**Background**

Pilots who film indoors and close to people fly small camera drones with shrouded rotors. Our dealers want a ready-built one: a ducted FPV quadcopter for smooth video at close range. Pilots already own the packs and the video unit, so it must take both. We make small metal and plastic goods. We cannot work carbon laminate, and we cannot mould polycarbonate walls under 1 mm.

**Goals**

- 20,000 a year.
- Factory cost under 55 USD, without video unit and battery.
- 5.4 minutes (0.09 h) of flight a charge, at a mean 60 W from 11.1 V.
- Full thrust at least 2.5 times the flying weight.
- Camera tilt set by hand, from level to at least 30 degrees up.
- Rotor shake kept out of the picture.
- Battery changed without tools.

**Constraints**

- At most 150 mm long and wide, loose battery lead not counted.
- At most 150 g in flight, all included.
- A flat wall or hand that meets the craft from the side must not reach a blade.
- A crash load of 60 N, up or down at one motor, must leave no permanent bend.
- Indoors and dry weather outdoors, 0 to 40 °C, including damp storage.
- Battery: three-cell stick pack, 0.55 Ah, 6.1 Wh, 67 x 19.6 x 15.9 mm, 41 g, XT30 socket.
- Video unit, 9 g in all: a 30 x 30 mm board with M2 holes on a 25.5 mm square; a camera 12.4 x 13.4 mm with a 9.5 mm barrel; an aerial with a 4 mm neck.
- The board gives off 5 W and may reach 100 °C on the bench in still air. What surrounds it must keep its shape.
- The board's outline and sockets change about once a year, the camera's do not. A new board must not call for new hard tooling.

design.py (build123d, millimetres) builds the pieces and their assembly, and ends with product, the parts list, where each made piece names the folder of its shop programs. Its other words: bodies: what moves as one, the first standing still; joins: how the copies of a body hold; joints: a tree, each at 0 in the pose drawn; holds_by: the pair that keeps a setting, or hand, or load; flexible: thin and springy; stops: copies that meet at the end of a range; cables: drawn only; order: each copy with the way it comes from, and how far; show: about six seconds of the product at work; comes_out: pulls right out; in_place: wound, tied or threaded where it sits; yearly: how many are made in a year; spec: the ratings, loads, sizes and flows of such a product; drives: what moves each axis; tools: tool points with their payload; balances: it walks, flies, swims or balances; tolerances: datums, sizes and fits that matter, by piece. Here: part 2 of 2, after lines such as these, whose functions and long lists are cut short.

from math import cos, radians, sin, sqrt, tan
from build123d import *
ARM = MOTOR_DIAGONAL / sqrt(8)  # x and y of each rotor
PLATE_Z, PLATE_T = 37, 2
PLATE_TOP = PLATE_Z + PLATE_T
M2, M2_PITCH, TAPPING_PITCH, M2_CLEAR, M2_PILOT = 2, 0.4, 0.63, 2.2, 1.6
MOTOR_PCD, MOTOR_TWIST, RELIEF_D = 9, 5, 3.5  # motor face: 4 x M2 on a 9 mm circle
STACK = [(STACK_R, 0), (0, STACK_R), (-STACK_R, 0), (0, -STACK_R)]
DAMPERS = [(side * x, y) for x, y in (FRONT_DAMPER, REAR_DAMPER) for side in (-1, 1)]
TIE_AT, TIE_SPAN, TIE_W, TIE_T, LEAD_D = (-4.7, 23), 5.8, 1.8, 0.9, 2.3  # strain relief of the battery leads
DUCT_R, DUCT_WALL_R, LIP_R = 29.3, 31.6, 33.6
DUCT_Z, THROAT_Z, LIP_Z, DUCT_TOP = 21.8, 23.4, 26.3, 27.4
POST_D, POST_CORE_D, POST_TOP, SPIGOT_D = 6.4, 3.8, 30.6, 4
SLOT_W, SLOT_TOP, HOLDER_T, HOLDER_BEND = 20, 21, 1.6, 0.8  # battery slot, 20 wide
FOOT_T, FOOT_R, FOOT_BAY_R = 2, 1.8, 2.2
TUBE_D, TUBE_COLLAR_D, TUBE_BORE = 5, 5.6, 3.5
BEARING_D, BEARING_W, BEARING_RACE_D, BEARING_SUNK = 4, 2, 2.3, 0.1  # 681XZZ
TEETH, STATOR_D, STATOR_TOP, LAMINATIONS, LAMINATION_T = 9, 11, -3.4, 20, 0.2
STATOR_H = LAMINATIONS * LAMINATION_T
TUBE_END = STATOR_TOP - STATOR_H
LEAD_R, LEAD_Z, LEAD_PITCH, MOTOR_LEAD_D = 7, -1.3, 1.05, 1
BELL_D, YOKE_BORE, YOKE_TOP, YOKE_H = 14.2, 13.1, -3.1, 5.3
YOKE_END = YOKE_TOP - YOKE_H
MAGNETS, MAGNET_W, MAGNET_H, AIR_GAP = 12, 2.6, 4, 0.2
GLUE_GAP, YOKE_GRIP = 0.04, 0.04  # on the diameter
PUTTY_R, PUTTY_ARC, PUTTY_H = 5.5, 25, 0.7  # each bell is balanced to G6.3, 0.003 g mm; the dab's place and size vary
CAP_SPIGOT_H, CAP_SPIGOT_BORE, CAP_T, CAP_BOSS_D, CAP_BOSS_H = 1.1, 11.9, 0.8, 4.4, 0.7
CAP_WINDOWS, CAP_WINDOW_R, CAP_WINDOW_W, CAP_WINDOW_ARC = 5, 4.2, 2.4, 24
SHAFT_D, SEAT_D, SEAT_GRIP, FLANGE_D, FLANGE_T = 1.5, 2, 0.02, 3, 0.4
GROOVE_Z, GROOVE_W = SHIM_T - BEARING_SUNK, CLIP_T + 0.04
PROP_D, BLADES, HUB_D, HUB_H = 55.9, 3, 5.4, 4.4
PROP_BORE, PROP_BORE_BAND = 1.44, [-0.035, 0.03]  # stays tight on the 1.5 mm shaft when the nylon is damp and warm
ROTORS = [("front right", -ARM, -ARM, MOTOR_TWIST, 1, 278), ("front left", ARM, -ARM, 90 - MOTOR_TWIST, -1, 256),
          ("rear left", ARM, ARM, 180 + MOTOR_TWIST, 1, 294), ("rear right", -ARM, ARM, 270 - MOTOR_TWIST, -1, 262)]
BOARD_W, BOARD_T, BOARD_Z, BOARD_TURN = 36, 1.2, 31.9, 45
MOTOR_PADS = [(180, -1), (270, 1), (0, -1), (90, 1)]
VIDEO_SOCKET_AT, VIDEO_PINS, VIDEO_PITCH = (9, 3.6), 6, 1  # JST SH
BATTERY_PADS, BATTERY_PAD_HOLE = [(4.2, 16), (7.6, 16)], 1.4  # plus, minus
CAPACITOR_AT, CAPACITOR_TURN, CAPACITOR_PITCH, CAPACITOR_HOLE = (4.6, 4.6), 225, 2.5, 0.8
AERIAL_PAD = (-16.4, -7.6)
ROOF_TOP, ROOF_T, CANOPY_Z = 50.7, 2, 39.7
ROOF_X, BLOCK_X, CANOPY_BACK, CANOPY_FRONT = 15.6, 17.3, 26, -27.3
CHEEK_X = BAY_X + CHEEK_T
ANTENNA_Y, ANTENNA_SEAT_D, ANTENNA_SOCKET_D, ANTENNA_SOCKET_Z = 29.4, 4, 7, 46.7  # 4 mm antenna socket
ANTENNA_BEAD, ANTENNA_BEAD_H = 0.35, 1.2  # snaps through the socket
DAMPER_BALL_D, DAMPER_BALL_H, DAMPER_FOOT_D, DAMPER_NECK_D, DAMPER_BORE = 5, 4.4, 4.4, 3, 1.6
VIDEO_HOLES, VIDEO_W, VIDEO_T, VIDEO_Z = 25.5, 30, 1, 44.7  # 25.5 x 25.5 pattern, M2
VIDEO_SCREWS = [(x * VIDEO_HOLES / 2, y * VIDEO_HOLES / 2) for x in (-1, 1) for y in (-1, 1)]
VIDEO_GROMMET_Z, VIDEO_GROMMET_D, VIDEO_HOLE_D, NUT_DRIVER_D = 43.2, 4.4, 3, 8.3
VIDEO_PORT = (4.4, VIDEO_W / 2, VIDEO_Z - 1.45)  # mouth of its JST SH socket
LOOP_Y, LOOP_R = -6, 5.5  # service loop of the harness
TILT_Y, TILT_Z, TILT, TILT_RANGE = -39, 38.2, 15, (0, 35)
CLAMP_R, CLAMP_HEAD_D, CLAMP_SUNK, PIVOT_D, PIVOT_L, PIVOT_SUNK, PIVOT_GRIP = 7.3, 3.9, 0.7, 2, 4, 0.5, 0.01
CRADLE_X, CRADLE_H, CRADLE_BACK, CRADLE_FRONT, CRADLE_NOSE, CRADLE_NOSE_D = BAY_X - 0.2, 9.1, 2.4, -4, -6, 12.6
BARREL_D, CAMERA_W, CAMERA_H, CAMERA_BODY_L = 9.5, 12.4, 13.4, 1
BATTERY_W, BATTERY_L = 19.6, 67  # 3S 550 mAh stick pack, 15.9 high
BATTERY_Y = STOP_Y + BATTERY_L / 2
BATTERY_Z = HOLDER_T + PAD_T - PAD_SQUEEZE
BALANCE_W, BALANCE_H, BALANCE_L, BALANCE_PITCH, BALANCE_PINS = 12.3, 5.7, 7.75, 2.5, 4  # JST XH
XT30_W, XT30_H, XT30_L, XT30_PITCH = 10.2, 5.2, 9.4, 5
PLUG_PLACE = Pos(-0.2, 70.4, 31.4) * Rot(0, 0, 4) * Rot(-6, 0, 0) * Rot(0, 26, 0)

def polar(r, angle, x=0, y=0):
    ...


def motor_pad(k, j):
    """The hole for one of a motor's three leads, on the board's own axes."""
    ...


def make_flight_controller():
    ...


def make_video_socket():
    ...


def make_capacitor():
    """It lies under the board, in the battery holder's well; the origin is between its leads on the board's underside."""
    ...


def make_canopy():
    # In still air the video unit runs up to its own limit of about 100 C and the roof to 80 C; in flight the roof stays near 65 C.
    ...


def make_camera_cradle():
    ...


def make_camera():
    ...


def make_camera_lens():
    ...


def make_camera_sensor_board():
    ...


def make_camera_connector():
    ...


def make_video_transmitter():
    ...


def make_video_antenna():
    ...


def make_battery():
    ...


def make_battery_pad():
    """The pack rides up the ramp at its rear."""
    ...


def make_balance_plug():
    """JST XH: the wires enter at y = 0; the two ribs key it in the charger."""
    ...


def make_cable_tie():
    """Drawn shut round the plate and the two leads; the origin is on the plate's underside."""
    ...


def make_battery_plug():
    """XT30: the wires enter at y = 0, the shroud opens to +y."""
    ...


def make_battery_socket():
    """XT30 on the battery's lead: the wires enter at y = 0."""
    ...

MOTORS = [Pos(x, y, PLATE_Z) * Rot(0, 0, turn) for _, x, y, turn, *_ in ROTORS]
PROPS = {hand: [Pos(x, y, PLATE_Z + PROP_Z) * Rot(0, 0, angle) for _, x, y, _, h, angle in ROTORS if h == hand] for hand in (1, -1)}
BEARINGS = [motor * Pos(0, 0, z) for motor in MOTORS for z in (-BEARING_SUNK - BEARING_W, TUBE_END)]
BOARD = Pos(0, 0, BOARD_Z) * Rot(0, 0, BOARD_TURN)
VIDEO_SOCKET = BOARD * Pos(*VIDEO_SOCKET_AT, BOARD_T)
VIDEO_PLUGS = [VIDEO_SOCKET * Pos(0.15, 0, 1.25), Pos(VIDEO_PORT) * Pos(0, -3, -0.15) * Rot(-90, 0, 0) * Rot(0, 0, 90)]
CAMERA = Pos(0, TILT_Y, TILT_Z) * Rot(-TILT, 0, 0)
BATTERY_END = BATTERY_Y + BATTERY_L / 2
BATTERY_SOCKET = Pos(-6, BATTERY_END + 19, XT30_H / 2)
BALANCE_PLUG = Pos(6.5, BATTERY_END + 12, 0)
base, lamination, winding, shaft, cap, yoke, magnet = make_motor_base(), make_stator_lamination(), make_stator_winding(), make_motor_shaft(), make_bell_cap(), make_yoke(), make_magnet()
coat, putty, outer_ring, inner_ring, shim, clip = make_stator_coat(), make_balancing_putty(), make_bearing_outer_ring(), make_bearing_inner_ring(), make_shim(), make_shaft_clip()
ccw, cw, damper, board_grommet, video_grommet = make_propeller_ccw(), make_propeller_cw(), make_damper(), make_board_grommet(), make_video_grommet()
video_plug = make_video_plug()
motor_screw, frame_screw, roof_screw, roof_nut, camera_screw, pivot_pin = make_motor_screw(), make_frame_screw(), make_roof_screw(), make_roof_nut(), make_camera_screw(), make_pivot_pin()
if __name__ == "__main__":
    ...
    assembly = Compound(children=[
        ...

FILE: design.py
        *[place * inner_ring for place in BEARINGS],  # Bearing inner ring
        *[motor * shaft for motor in MOTORS],  # Motor shaft
        *[motor * cap for motor in MOTORS],  # Bell cap
        *[motor * yoke for motor in MOTORS],  # Rotor yoke
        *[motor * Rot(0, 0, 360 / MAGNETS * k) * magnet for motor in MOTORS for k in range(0, MAGNETS, 2)],  # Magnet
        *[motor * Rot(0, 0, 360 / MAGNETS * k) * magnet for motor in MOTORS for k in range(1, MAGNETS, 2)],  # Reversed magnet
        *[motor * Rot(0, 0, 180 / CAP_WINDOWS - PUTTY_ARC / 2) * putty for motor in MOTORS],  # Balancing putty
        *[motor * Pos(0, 0, -BEARING_SUNK) * shim for motor in MOTORS],  # Shim
        *[motor * Pos(0, 0, GROOVE_Z) * clip for motor in MOTORS],  # Shaft clip
        *[place * ccw for place in PROPS[1]],  # Propeller CCW
        *[place * cw for place in PROPS[-1]],  # Propeller CW
        BOARD * make_flight_controller(),  # Flight controller-1
        *[Pos(x, y, POST_TOP) * board_grommet for x, y in STACK],  # Board grommet
        VIDEO_SOCKET * make_video_socket(),  # Video socket-1
        *[place * video_plug for place in VIDEO_PLUGS],  # Video plug
        BOARD * Pos(CAPACITOR_AT) * Rot(0, 0, CAPACITOR_TURN) * make_capacitor(),  # Capacitor-1
        *[Pos(x, y, PLATE_TOP + DAMPER_BALL_H / 2) * damper for x, y in DAMPERS],  # Damper
        Location() * make_canopy(),  # Canopy-1
        Pos(0, 0, VIDEO_Z) * make_video_transmitter(),  # Video transmitter-1
        *[Pos(x, y, VIDEO_GROMMET_Z) * video_grommet for x, y in VIDEO_SCREWS],  # Video grommet
        *[Pos(x, y, ROOF_TOP) * Rot(0, 0, 25) * roof_screw for x, y in VIDEO_SCREWS],  # Roof screw
        *[Pos(x, y, VIDEO_GROMMET_Z - 1.6) * roof_nut for x, y in VIDEO_SCREWS],  # Roof nut
        Pos(0, ANTENNA_Y, ROOF_TOP) * make_video_antenna(),  # Video antenna-1
        CAMERA * make_camera_cradle(),  # Camera cradle-1
        CAMERA * make_camera(),  # Camera-1
        CAMERA * make_camera_lens(),  # Camera lens-1
        CAMERA * make_camera_sensor_board(),  # Camera sensor board-1
        CAMERA * make_camera_connector(),  # Camera connector-1
        *[CAMERA * Rot(0, 90 * side, 0) * Pos(0, 0, CHEEK_X - PIVOT_SUNK - PIVOT_L) * pivot_pin for side in (-1, 1)],  # Pivot pin
        *[CAMERA * Pos(side * (CHEEK_X - CLAMP_SUNK), 0, z) * Rot(0, 90 * side, 0) * camera_screw for side in (-1, 1) for z in (-CLAMP_R, CLAMP_R)],  # Camera screw
        Pos(0, 0, HOLDER_T) * make_battery_pad(),  # Battery pad-1
        Pos(0, BATTERY_Y, BATTERY_Z) * make_battery(),  # Battery-1
        BATTERY_SOCKET * make_battery_socket(),  # Battery socket-1
        BALANCE_PLUG * make_balance_plug(),  # Balance plug-1
        PLUG_PLACE * make_battery_plug(),  # Battery plug-1
        Pos(*TIE_AT, PLATE_Z) * make_cable_tie(),  # Cable tie-1
    ])


# ---------------------------------------------------------------- Product
UP, DOWN, AFT, AHEAD, LEFT, RIGHT = (0, 0, 1), (0, 0, -1), (0, 1, 0), (0, -1, 0), (1, 0, 0), (-1, 0, 0)
PROP_NAMES = ["Propeller CCW-1", "Propeller CW-1", "Propeller CCW-2", "Propeller CW-2"]
ROTOR_RPM = 48000
CAMERA_UNIT = ["Camera-1", "Camera lens-1", "Camera sensor board-1", "Camera connector-1"]


def copies(name, count, lot=0):
    """The names of the lot-th run of count copies."""
    return [f"{name}-{lot * count + k + 1}" for k in range(count)]


def point(place, x=0, y=0, z=0):
    return tuple((place * Pos(x, y, z)).position)


def way(place, x=0, y=0, z=0):
    return tuple((place * Pos(x, y, z)).position - place.position)


def put(names, side=None, travel=20):
    names = [names] if isinstance(names, str) else names
    return {"put": names, "from": side, "travel": travel} if side else {"put": names}


def magnets(k):
    return copies("Magnet", MAGNETS // 2, k) + copies("Reversed magnet", MAGNETS // 2, k)


def rotor_body(k):
    return [f"{name}-{k + 1}" for name in ("Motor shaft", "Bell cap", "Rotor yoke", "Balancing putty", "Shim", "Shaft clip")] + magnets(k) + copies("Bearing inner ring", 2, k) + [PROP_NAMES[k]]


def motor_joins(k):
    # the inner rings are a push fit, size on size, and their balls locate them; the propeller is pressed over the shaft's knurl, drawn plain
    base, shaft, cap, yoke, coat = (f"{name}-{k + 1}" for name in ("Motor base", "Motor shaft", "Bell cap", "Rotor yoke", "Stator coat"))
    sheets = copies("Stator lamination", LAMINATIONS, k)
    return [*([ring, base, "press"] for ring in copies("Bearing outer ring", 2, k)), *([ring, shaft, "press"] for ring in copies("Bearing inner ring", 2, k)),
            *([sheet, base, "glue"] for sheet in sheets), [coat, sheets[0], "glue"], [f"Stator winding-{k + 1}", coat, "tie"],
            [cap, shaft, "press"], [yoke, cap, "press"], *([magnet, yoke, "glue"] for magnet in magnets(k)), [f"Balancing putty-{k + 1}", cap, "glue"],
            [f"Shaft clip-{k + 1}", shaft, "snap"], [PROP_NAMES[k], shaft, "press"]]


def motor_steps(k):
    """The sheets lock into a stack as the die drops them; the stack is coated and wound before it goes on the base."""
    n, name = k + 1, ROTORS[k][0]
    upper, lower = zip(copies("Bearing outer ring", 2, k), copies("Bearing inner ring", 2, k))
    first, *sheets = copies("Stator lamination", LAMINATIONS, k)[::-1]
    return [{"group": f"{name} stator", "steps": [put(first), *(put(sheet, UP) for sheet in sheets), {"put": [f"Stator coat-{n}"], "in_place": "poured"}, {"put": [f"Stator winding-{n}"], "in_place": "wound"}]},
            {"group": f"{name} bell", "steps": [put(f"Motor shaft-{n}"), put(f"Bell cap-{n}", UP), put(f"Rotor yoke-{n}", UP), put(magnets(k), UP), {"put": [f"Balancing putty-{n}"], "in_place": "poured"}]},
            {"group": f"{name} motor", "steps": [put(f"Motor base-{n}"), put(list(upper), UP), put(list(lower), DOWN), put(f"@{name} stator", DOWN),
                                                 put(f"@{name} bell", DOWN), put(f"Shim-{n}", UP), put(f"Shaft clip-{n}", way(MOTORS[k], -1))]}]


def cable(d, finish, *stops):
    """Stops are (point, direction) on the frame, or (body, point, direction)."""
    return {"d": d, "finish": finish, "through": [list(stop) if len(stop) == 3 else ["frame", *stop] for stop in stops]}


def motor_leads(k):
    tails = MOTORS[k] * Rot(0, 0, 45)
    arm = Pos(0, 0, PLATE_Z + LEAD_Z + 0.5) * Rot(0, 0, BOARD_TURN + MOTOR_PADS[k][0])
    return [cable(MOTOR_LEAD_D, "black silicone", (point(tails, LEAD_R, -j * LEAD_PITCH, LEAD_Z), way(tails, 1)), (point(arm, 29, j * LEAD_PITCH), way(arm, -1)),
                  (point(BOARD, *motor_pad(k, j)[:2], BOARD_T + MOTOR_LEAD_D / 2), way(arm, -1))) for j in (-1, 0, 1)]


def harness_wire(k, colour):
    """About 70 long, looped over the plate's window: the canopy lies beside the frame while it is plugged in."""
    across = (k - (VIDEO_PINS - 1) / 2) * VIDEO_PITCH
    x, y, z = VIDEO_PORT[0] + across, VIDEO_PORT[1] + 1.4, VIDEO_PORT[2] - 0.15
    start, r, low = point(VIDEO_PLUGS[0], 0, across, 4.4), LOOP_R - across, PLATE_TOP + 0.95
    loop = [((*polar(r, -90 * j, 0, LOOP_Y), low), (*polar(1, -90 - 90 * j), 0)) for j in range(3)]
    return cable(0.55, f"{colour} silicone", (start, UP), ((start[0], start[1] - 2.5, low + 1), AHEAD), *loop, ((-r, 5 - across, low), AFT),
                 ((x, y + 3, low), AFT), ((x, y + 4.8, (low + z) / 2), UP), ((x, y + 3, z + 0.2), AHEAD), ((x, y, z), AHEAD))


def battery_leads(k, colour):
    across = (k - 0.5) * XT30_PITCH * 0.8
    pad, tied = point(BOARD, *BATTERY_PADS[k], BOARD_T + LEAD_D / 2), (TIE_AT[0] + (k - 0.5) * LEAD_D, TIE_AT[1], PLATE_Z - LEAD_D / 2)
    return [cable(LEAD_D, f"{colour} silicone", (pad, (0.3 * k, 1, 0.25)), (tied, (0.12, 1, -0.03)), ((2.6 * k - 1.9, 47, 33), (0.05, 1, -0.1)), (point(PLUG_PLACE, across), way(PLUG_PLACE, 0, 1))),
            cable(LEAD_D, f"{colour} silicone", ("battery", (across - 4.5, BATTERY_END, 10), AFT), ("battery", point(BATTERY_SOCKET, across), AFT))]


def balance_wire(k, colour):
    """A tap at each end of each cell; the lead is too short to reach the blades."""
    across = k - (BALANCE_PINS - 1) / 2
    return cable(1.1, f"{colour} silicone", ("battery", (5.5 + 1.3 * across, BATTERY_END, BATTERY_Z + 2), AFT), ("battery", point(BALANCE_PLUG, across * BALANCE_PITCH, 0, BALANCE_H / 3), AFT))


def camera_lead():
    """One slack turn behind the camera takes up its tilt."""
    turn = [((*polar(4.4, 180 - 90 * k, 0.4, -22.6), 46.2 - 0.5 * k), (*polar(1, 90 - 90 * k), -0.07)) for k in range(5)]
    return cable(1.3, "black plastic", ("camera", point(CAMERA, -2, CRADLE_BACK + CAMERA_BODY_L + 3, 5), way(CAMERA, 0, 0, 1)), *turn, ((-0.5, 0.5 - VIDEO_W / 2, VIDEO_Z - 0.9), (0.3, 1, 0)))


def receiver_aerial():
    """A quarter wave, 31 mm, stuck along the front right lip, away from the plate and the blades."""
    lip = [((*polar(LIP_R - 1.1, angle, -ARM, -ARM), DUCT_TOP + lift), (*polar(1, angle - 90), -lift / 5)) for angle, lift in ((19, 1.2), (5, 0.3), (-19, 0.3))]
    return cable(0.6, "black plastic", (point(BOARD, *AERIAL_PAD), DOWN), *lip)


def thread(length, pitch=M2_PITCH):
    return [{"male": True, "d": M2, "pitch": pitch, "from": [0, 0, 0], "to": [0, 0, -length]}]


CAMERA_BOUGHT = "digital FPV camera 1/2 inch, 13.4 x 12.4 mm, 1 W"
BEARING_BOUGHT = "ball bearing 681XZZ 1.5x4x2"

product = {
    "name": "Ducted cinewhoop FPV quadcopter",
    "yearly": 20000,
    "pieces": {
        "Guard": {"folder": "guard", "material": "PA6", "finish": "#0c0c0f plastic"},
        "Main plate": {"folder": "main_plate", "material": "aluminium 7075-T6", "finish": "#1e1e1f anodised aluminium"},
        "Canopy": {"folder": "canopy", "material": "ASA", "finish": "#17161a plastic"},
        "Camera cradle": {"folder": "camera_cradle", "material": "PC-ABS", "finish": "#24252a plastic"},
        "Damper": {"folder": "damper", "material": "silicone", "finish": "black rubber"},
        "Propeller CCW": {"folder": "propeller_ccw", "material": "PA6", "finish": "#1d1f22 plastic"},
        "Propeller CW": {"folder": "propeller_cw", "material": "PA6", "finish": "#1d1f22 plastic"},
        "Motor base": {"folder": "motor_base", "material": "aluminium 7075-T6", "finish": "#1e1e1f anodised aluminium",
                       "threads": [{"male": False, "d": M2, "pitch": M2_PITCH, "from": [*polar(MOTOR_PCD / 2, 90 * k), 0], "to": [*polar(MOTOR_PCD / 2, 90 * k), -FOOT_T]} for k in range(4)]},
        "Stator lamination": {"folder": "stator_lamination", "material": "electrical steel M270-35A", "finish": "steel"},
        "Bell cap": {"folder": "bell_cap", "material": "aluminium 7075-T6", "finish": "#8a1a14 anodised aluminium"},
        "Rotor yoke": {"folder": "rotor_yoke", "material": "free-cutting steel 11SMnPb30", "finish": "blackened steel"},
        "Motor shaft": {"folder": "motor_shaft", "material": "stainless steel 420", "finish": "stainless steel"},
        "Flight controller": {"folder": "flight_controller", "material": "FR4", "finish": "black plastic"},
        "Battery pad": {"folder": "battery_pad", "material": "foam", "finish": "black foam"},
        "Stator winding": {"bought": "enamelled copper wire 0.25 mm, three-phase winding of a brushless motor 1104, 7200 rpm/V, 11.1 V, 9 A", "material": "copper", "finish": "copper", "grams": 0.6},
        "Stator coat": {"bought": "epoxy resin powder for slot insulation, class F, fused on 0.1 thick", "material": "resin", "finish": "#2b2e2c plastic", "grams": 0.08},
        "Magnet": {"bought": "arc magnet NdFeB N52SH 2.6 x 4 x 0.8, north pole inside", "material": "steel", "finish": "nickel", "grams": 0.065},
        "Reversed magnet": {"bought": "arc magnet NdFeB N52SH 2.6 x 4 x 0.8, south pole inside", "material": "steel", "finish": "nickel", "grams": 0.065},
        "Balancing putty": {"bought": "two-part epoxy resin putty for balancing", "material": "resin", "finish": "#2a5fa8 plastic"},
        "Bearing outer ring": {"bought": BEARING_BOUGHT, "material": "steel", "finish": "steel", "grams": 0.1},
        "Bearing inner ring": {"bought": BEARING_BOUGHT, "material": "steel", "finish": "steel", "grams": 0.04},
        "Shim": {"bought": "brass shim washer 1.5 x 2.3 x 0.2", "material": "brass", "finish": "brass"},
        "Shaft clip": {"bought": "E-clip DIN 6799 size 1.2", "material": "spring steel", "finish": "steel", "flexible": True},
        "Motor screw": {"bought": "button head hex socket screw M2x4, 10.9, with thread lock", "material": "steel", "finish": "nickel", "threads": thread(4)},
        "Frame screw": {"bought": "thin head thread-forming screw for plastics 2 x 8, JCIS 10-70 type 2", "material": "steel", "finish": "blackened steel", "threads": thread(8, -TAPPING_PITCH)},
        "Camera screw": {"bought": "thin head thread-forming screw for plastics 2 x 6, JCIS 10-70 type 2", "material": "steel", "finish": "blackened steel", "threads": thread(6, -TAPPING_PITCH)},
        "Roof screw": {"bought": "thin pan head cross recess screw M2x10, with a nylon patch", "material": "steel", "finish": "blackened steel", "threads": thread(10)},
        "Roof nut": {"bought": "ISO4032 M2", "finish": "blackened steel"},
        "Pivot pin": {"bought": "knurled pin 2 x 4 for plastics, knurled over half its length", "material": "steel", "finish": "blackened steel"},
        "Board grommet": {"bought": "silicone grommet 4 x 5 x 6.2", "material": "silicone", "finish": "black rubber"},
        "Video grommet": {"bought": "silicone grommet 2 x 3 x 4.4", "material": "silicone", "finish": "black rubber"},
        "Video socket": {"bought": "JST SH BM06B-SRSS-TB socket, 6 pins", "material": "PA6", "finish": "white plastic", "grams": 0.15},
        "Video plug": {"bought": "JST SH SHR-06V-S plug, 6 contacts", "material": "PA6", "finish": "white plastic", "grams": 0.07},
        "Capacitor": {"bought": "electrolytic capacitor 220 uF 25 V, low ESR, 6.3 x 11", "material": "aluminium", "finish": "black plastic", "grams": 0.5},
        "Video transmitter": {"bought": "digital video transmitter 5.8 GHz, 9 V 5 W, 30 x 30", "material": "aluminium", "finish": "#77787a paint", "grams": 5.1},
        "Video antenna": {"bought": "sleeve dipole antenna 5.8 GHz with coaxial lead", "material": "TPE", "finish": "#1b1b1e plastic", "grams": 0.8},
        "Camera": {"bought": CAMERA_BOUGHT, "material": "PC", "finish": "#111114 plastic", "grams": 2.2},
        "Camera lens": {"bought": CAMERA_BOUGHT, "material": "glass", "finish": "#56657a plastic", "grams": 0.1},
        "Camera sensor board": {"bought": CAMERA_BOUGHT, "material": "FR4", "finish": "#4a4526 plastic", "grams": 0.4},
        "Camera connector": {"bought": CAMERA_BOUGHT, "material": "PC", "finish": "#3c3c40 plastic", "grams": 0.4},
        "Battery": {"bought": "lithium polymer battery 3S 11.1 V 0.55 Ah 75C, 6.1 Wh", "material": "PVC", "finish": "#1a1a1a plastic", "grams": 40},
        "Battery socket": {"bought": "XT30 socket 15 A on the battery's lead", "material": "PA6", "finish": "black plastic", "grams": 0.9},
        "Balance plug": {"bought": "JST XH XHP-4 plug on the battery's balance lead", "material": "PA6", "finish": "white plastic", "grams": 0.4},
        "Battery plug": {"bought": "XT30 plug 15 A", "material": "PA6", "finish": "#222224 plastic", "grams": 0.8},
        "Cable tie": {"bought": "nylon cable tie 1.8 x 71, cut off at the head", "material": "PA6", "finish": "black plastic", "flexible": True},
    },
    "bodies": {
        "frame": ["Guard-1"],
        **{f"{name} rotor": rotor_body(k) for k, (name, *_) in enumerate(ROTORS)},
        "camera": ["Camera cradle-1", *CAMERA_UNIT, *copies("Pivot pin", 2), *copies("Camera screw", 4)],
        "battery": ["Battery-1", "Battery socket-1", "Balance plug-1"],
    },
    "joins": [
        *(join for k in range(4) for join in motor_joins(k)),
        ["Video socket-1", "Flight controller-1", "solder"], ["Capacitor-1", "Flight controller-1", "solder"],  # its can is also bedded in silicone
        ["Video plug-1", "Video socket-1", "press"], ["Video plug-2", "Video transmitter-1", "press"],
        ["Video antenna-1", "Canopy-1", "snap"], ["Camera-1", "Camera cradle-1", "press"],
        *([pin, "Camera cradle-1", "press"] for pin in copies("Pivot pin", 2)),
        ["Battery pad-1", "Guard-1", "glue"], ["Cable tie-1", "Main plate-1", "tie"],
    ],
    "joints": [
        *({"name": f"{name} rotor", "type": "hinge", "on": "frame", "moves": f"{name} rotor", "at": [x, y, PLATE_Z + STATOR_TOP], "axis": [0, 0, hand]} for name, x, y, _, hand, _ in ROTORS),
        {"name": "camera tilt", "type": "hinge", "on": "frame", "moves": "camera", "at": [0, TILT_Y, TILT_Z], "axis": RIGHT, "range": [end - TILT for end in TILT_RANGE], "holds_by": ["Camera screw-2", "Canopy-1"]},
        {"name": "battery", "type": "slide", "on": "frame", "moves": "battery", "at": [0, 0, BATTERY_Z], "axis": AFT, "range": [0, BATTERY_L], "comes_out": True, "holds_by": ["Battery-1", "Battery pad-1"]},
    ],
    "stops": [*({"joint": "camera tilt", "at": end - TILT, "between": ["Camera screw-2", "Canopy-1"]} for end in TILT_RANGE), {"joint": "battery", "at": 0, "between": ["Battery-1", "Guard-1"]}],
    # 1.33 mN m for each ampere: 4.5 A lasting, 9 A at peak. Hovering asks 0.3 N of each rotor; the peak torque gives 1 to 1.6 N, at 38000 to 48000 rpm.
    "drives": [{"joint": f"{name} rotor", "by": [f"Stator winding-{k + 1}", f"Rotor yoke-{k + 1}"], "rated": 0.006, "peak": 0.012, "speed": 6 * ROTOR_RPM} for k, (name, *_) in enumerate(ROTORS)],
    "tools": [{"on": "Camera lens-1", "at": point(CAMERA, 0, CRADLE_NOSE + 0.2), "payload_kg": 0}],
    "balances": True,
    # Rails, all on the flight controller, which the air drawn into the ducts cools:
    #   battery  11.1 V (12.6 V full), 4 to 6 A in flight, 30 A in bursts: XT30 plug, red and black 18 AWG leads tied to the plate, shunt, 220 uF capacitor
    #   9 V 1 A from a step-down converter: gate drivers, and the video transmitter by the six-wire harness (9 V, ground, two serial lines, ground, S.Bus through an inverter); the camera hangs on it by its coaxial bundle
    #   5 V 1 A from a second converter, or from the USB socket; 3.3 V 0.2 A from it: processors, inertial sensor, log memory, radio
    # Each motor: its own processor, gate driver and three half bridges of 12 A transistors, and three 26 AWG leads soldered to the board; it is commutated and braked by back EMF, with no encoder.
    # the processor watches volts and amperes, and the pack is charged off the craft, by its balance lead.
    "cables": [
        *(lead for k in range(4) for lead in motor_leads(k)),
        *(lead for k, colour in enumerate(("red", "black")) for lead in battery_leads(k, colour)),
        *(harness_wire(k, colour) for k, colour in enumerate(("red", "black", "white", "grey", "blue", "yellow"))),
        *(balance_wire(k, colour) for k, colour in enumerate(("red", "yellow", "blue", "black"))),
        camera_lead(), receiver_aerial(),
        cable(1.1, "black plastic", ((0, ANTENNA_Y, ANTENNA_SOCKET_Z - ANTENNA_BEAD_H), DOWN), ((-1, CANOPY_BACK - 1, 41.6), (-0.3, -1, 0)), ((-5, 14.3, VIDEO_Z - 1.3), AHEAD)),
    ],
    "order": [
        *(group for k in range(4) for group in motor_steps(k)),
        {"group": "controller", "steps": [put("Flight controller-1"), put("Video socket-1", UP), put("Capacitor-1", DOWN),
                                          *(put(f"Board grommet-{k + 1}", (*polar(1, 90 * k), 0)) for k in range(4))]},
        # the plate is turned over for the board, and the motor and battery leads are soldered from the board's underside
        {"group": "plate", "steps": [put("Main plate-1"), *(put(f"@{name} motor", DOWN) for name, *_ in ROTORS), put(copies("Motor screw", 16), UP), put("@controller", DOWN)]},
        {"group": "camera", "steps": [put("Camera cradle-1"), put(CAMERA_UNIT, way(CAMERA, 0, 1))]},
        {"group": "video", "steps": [put("Video transmitter-1"), put(copies("Video grommet", 4), UP), put("Video plug-2", AFT)]},
        {"group": "canopy", "steps": [put("Canopy-1"), put(copies("Damper", 4), DOWN), put("@video", DOWN), put(copies("Roof screw", 4), UP), put(copies("Roof nut", 4), DOWN), put("Video antenna-1", UP), put("@camera", AHEAD, 30),
                                      put("Pivot pin-1", RIGHT), put("Pivot pin-2", LEFT), put(copies("Camera screw", 2, 0), RIGHT), put(copies("Camera screw", 2, 1), LEFT)]},
        put("Guard-1"), {"put": ["Battery pad-1"], "path": [[0, 0, 3], [0, 40, 0]]}, put("@plate", UP), put("Battery plug-1", AFT), put(copies("Frame screw", 4), UP),
        {"put": ["Cable tie-1"], "in_place": "tied"},
        put("Video plug-1", UP), put("@canopy", UP, 30), put(PROP_NAMES, DOWN, 10), put("Battery-1", AFT, BATTERY_L + 30), put(["Battery socket-1", "Balance plug-1"], AFT),
    ],
    "show": [
        {"move": {"camera tilt": TILT_RANGE[0] - TILT}, "seconds": 0.7},
        {"move": {"camera tilt": TILT_RANGE[1] - TILT}, "seconds": 1},
        {"move": {"camera tilt": 0}, "seconds": 0.6},
        {"move": {f"{name} rotor": 720 for name, *_ in ROTORS}, "seconds": 1.4},
        {"move": {f"{name} rotor": 3600 for name, *_ in ROTORS}, "seconds": 2.6, "steady": True},
    ],
    "tolerances": {
        "Motor base": {"general": "ISO 2768-fH", "datums": [[MOTOR_PCD / 2 + 1.4, 0, 0], [0, 0, -BEARING_W / 2]],
                       "features": [*({"at": [0, 0, z], "size": "JS5", "position": 0.01, "ra": 0.8} for z in (-BEARING_W / 2, TUBE_END + BEARING_W / 2)),
                                    {"at": [TUBE_D / 2, 0, STATOR_TOP - STATOR_H / 2], "size": "h7", "position": 0.02}]},
        "Motor shaft": {"general": "ISO 2768-fH", "features": [{"at": [SHAFT_D / 2, 0, STATOR_TOP], "size": "h5", "ra": 0.4}, {"at": [(SEAT_D + SEAT_GRIP) / 2, 0, YOKE_END - CAP_T], "size": "js5", "ra": 0.4}]},
        "Bell cap": {"general": "ISO 2768-fH", "datums": [[CAP_BOSS_D / 2 - 0.5, 0, YOKE_END], [0, 0, YOKE_END - CAP_T]],
                     "features": [{"at": [0, 0, YOKE_END - CAP_T], "size": "H7"}, {"at": [(YOKE_BORE + YOKE_GRIP) / 2, 0, YOKE_END + CAP_SPIGOT_H / 2], "size": "h6", "position": 0.02}]},
        "Rotor yoke": {"general": "ISO 2768-fH", "features": [{"at": [YOKE_BORE / 2, 0, YOKE_TOP - YOKE_H / 2], "size": "H7"}]},
        **{name: {"features": [{"at": [0, 0, HUB_H / 2], "size": PROP_BORE_BAND}]} for name in ("Propeller CCW", "Propeller CW")},
    },
    # the flying mass is an estimate: 115 to 130 g, from the masses of its parts
    "spec": {"grams": 120, "size": [133, None, None], "volts": 11.1, "watts": 60, "run_hours": 0.09,
             "loads": [{"on": name, "newtons": 1.6, "way": UP} for name in copies("Motor base", 4)]},
}
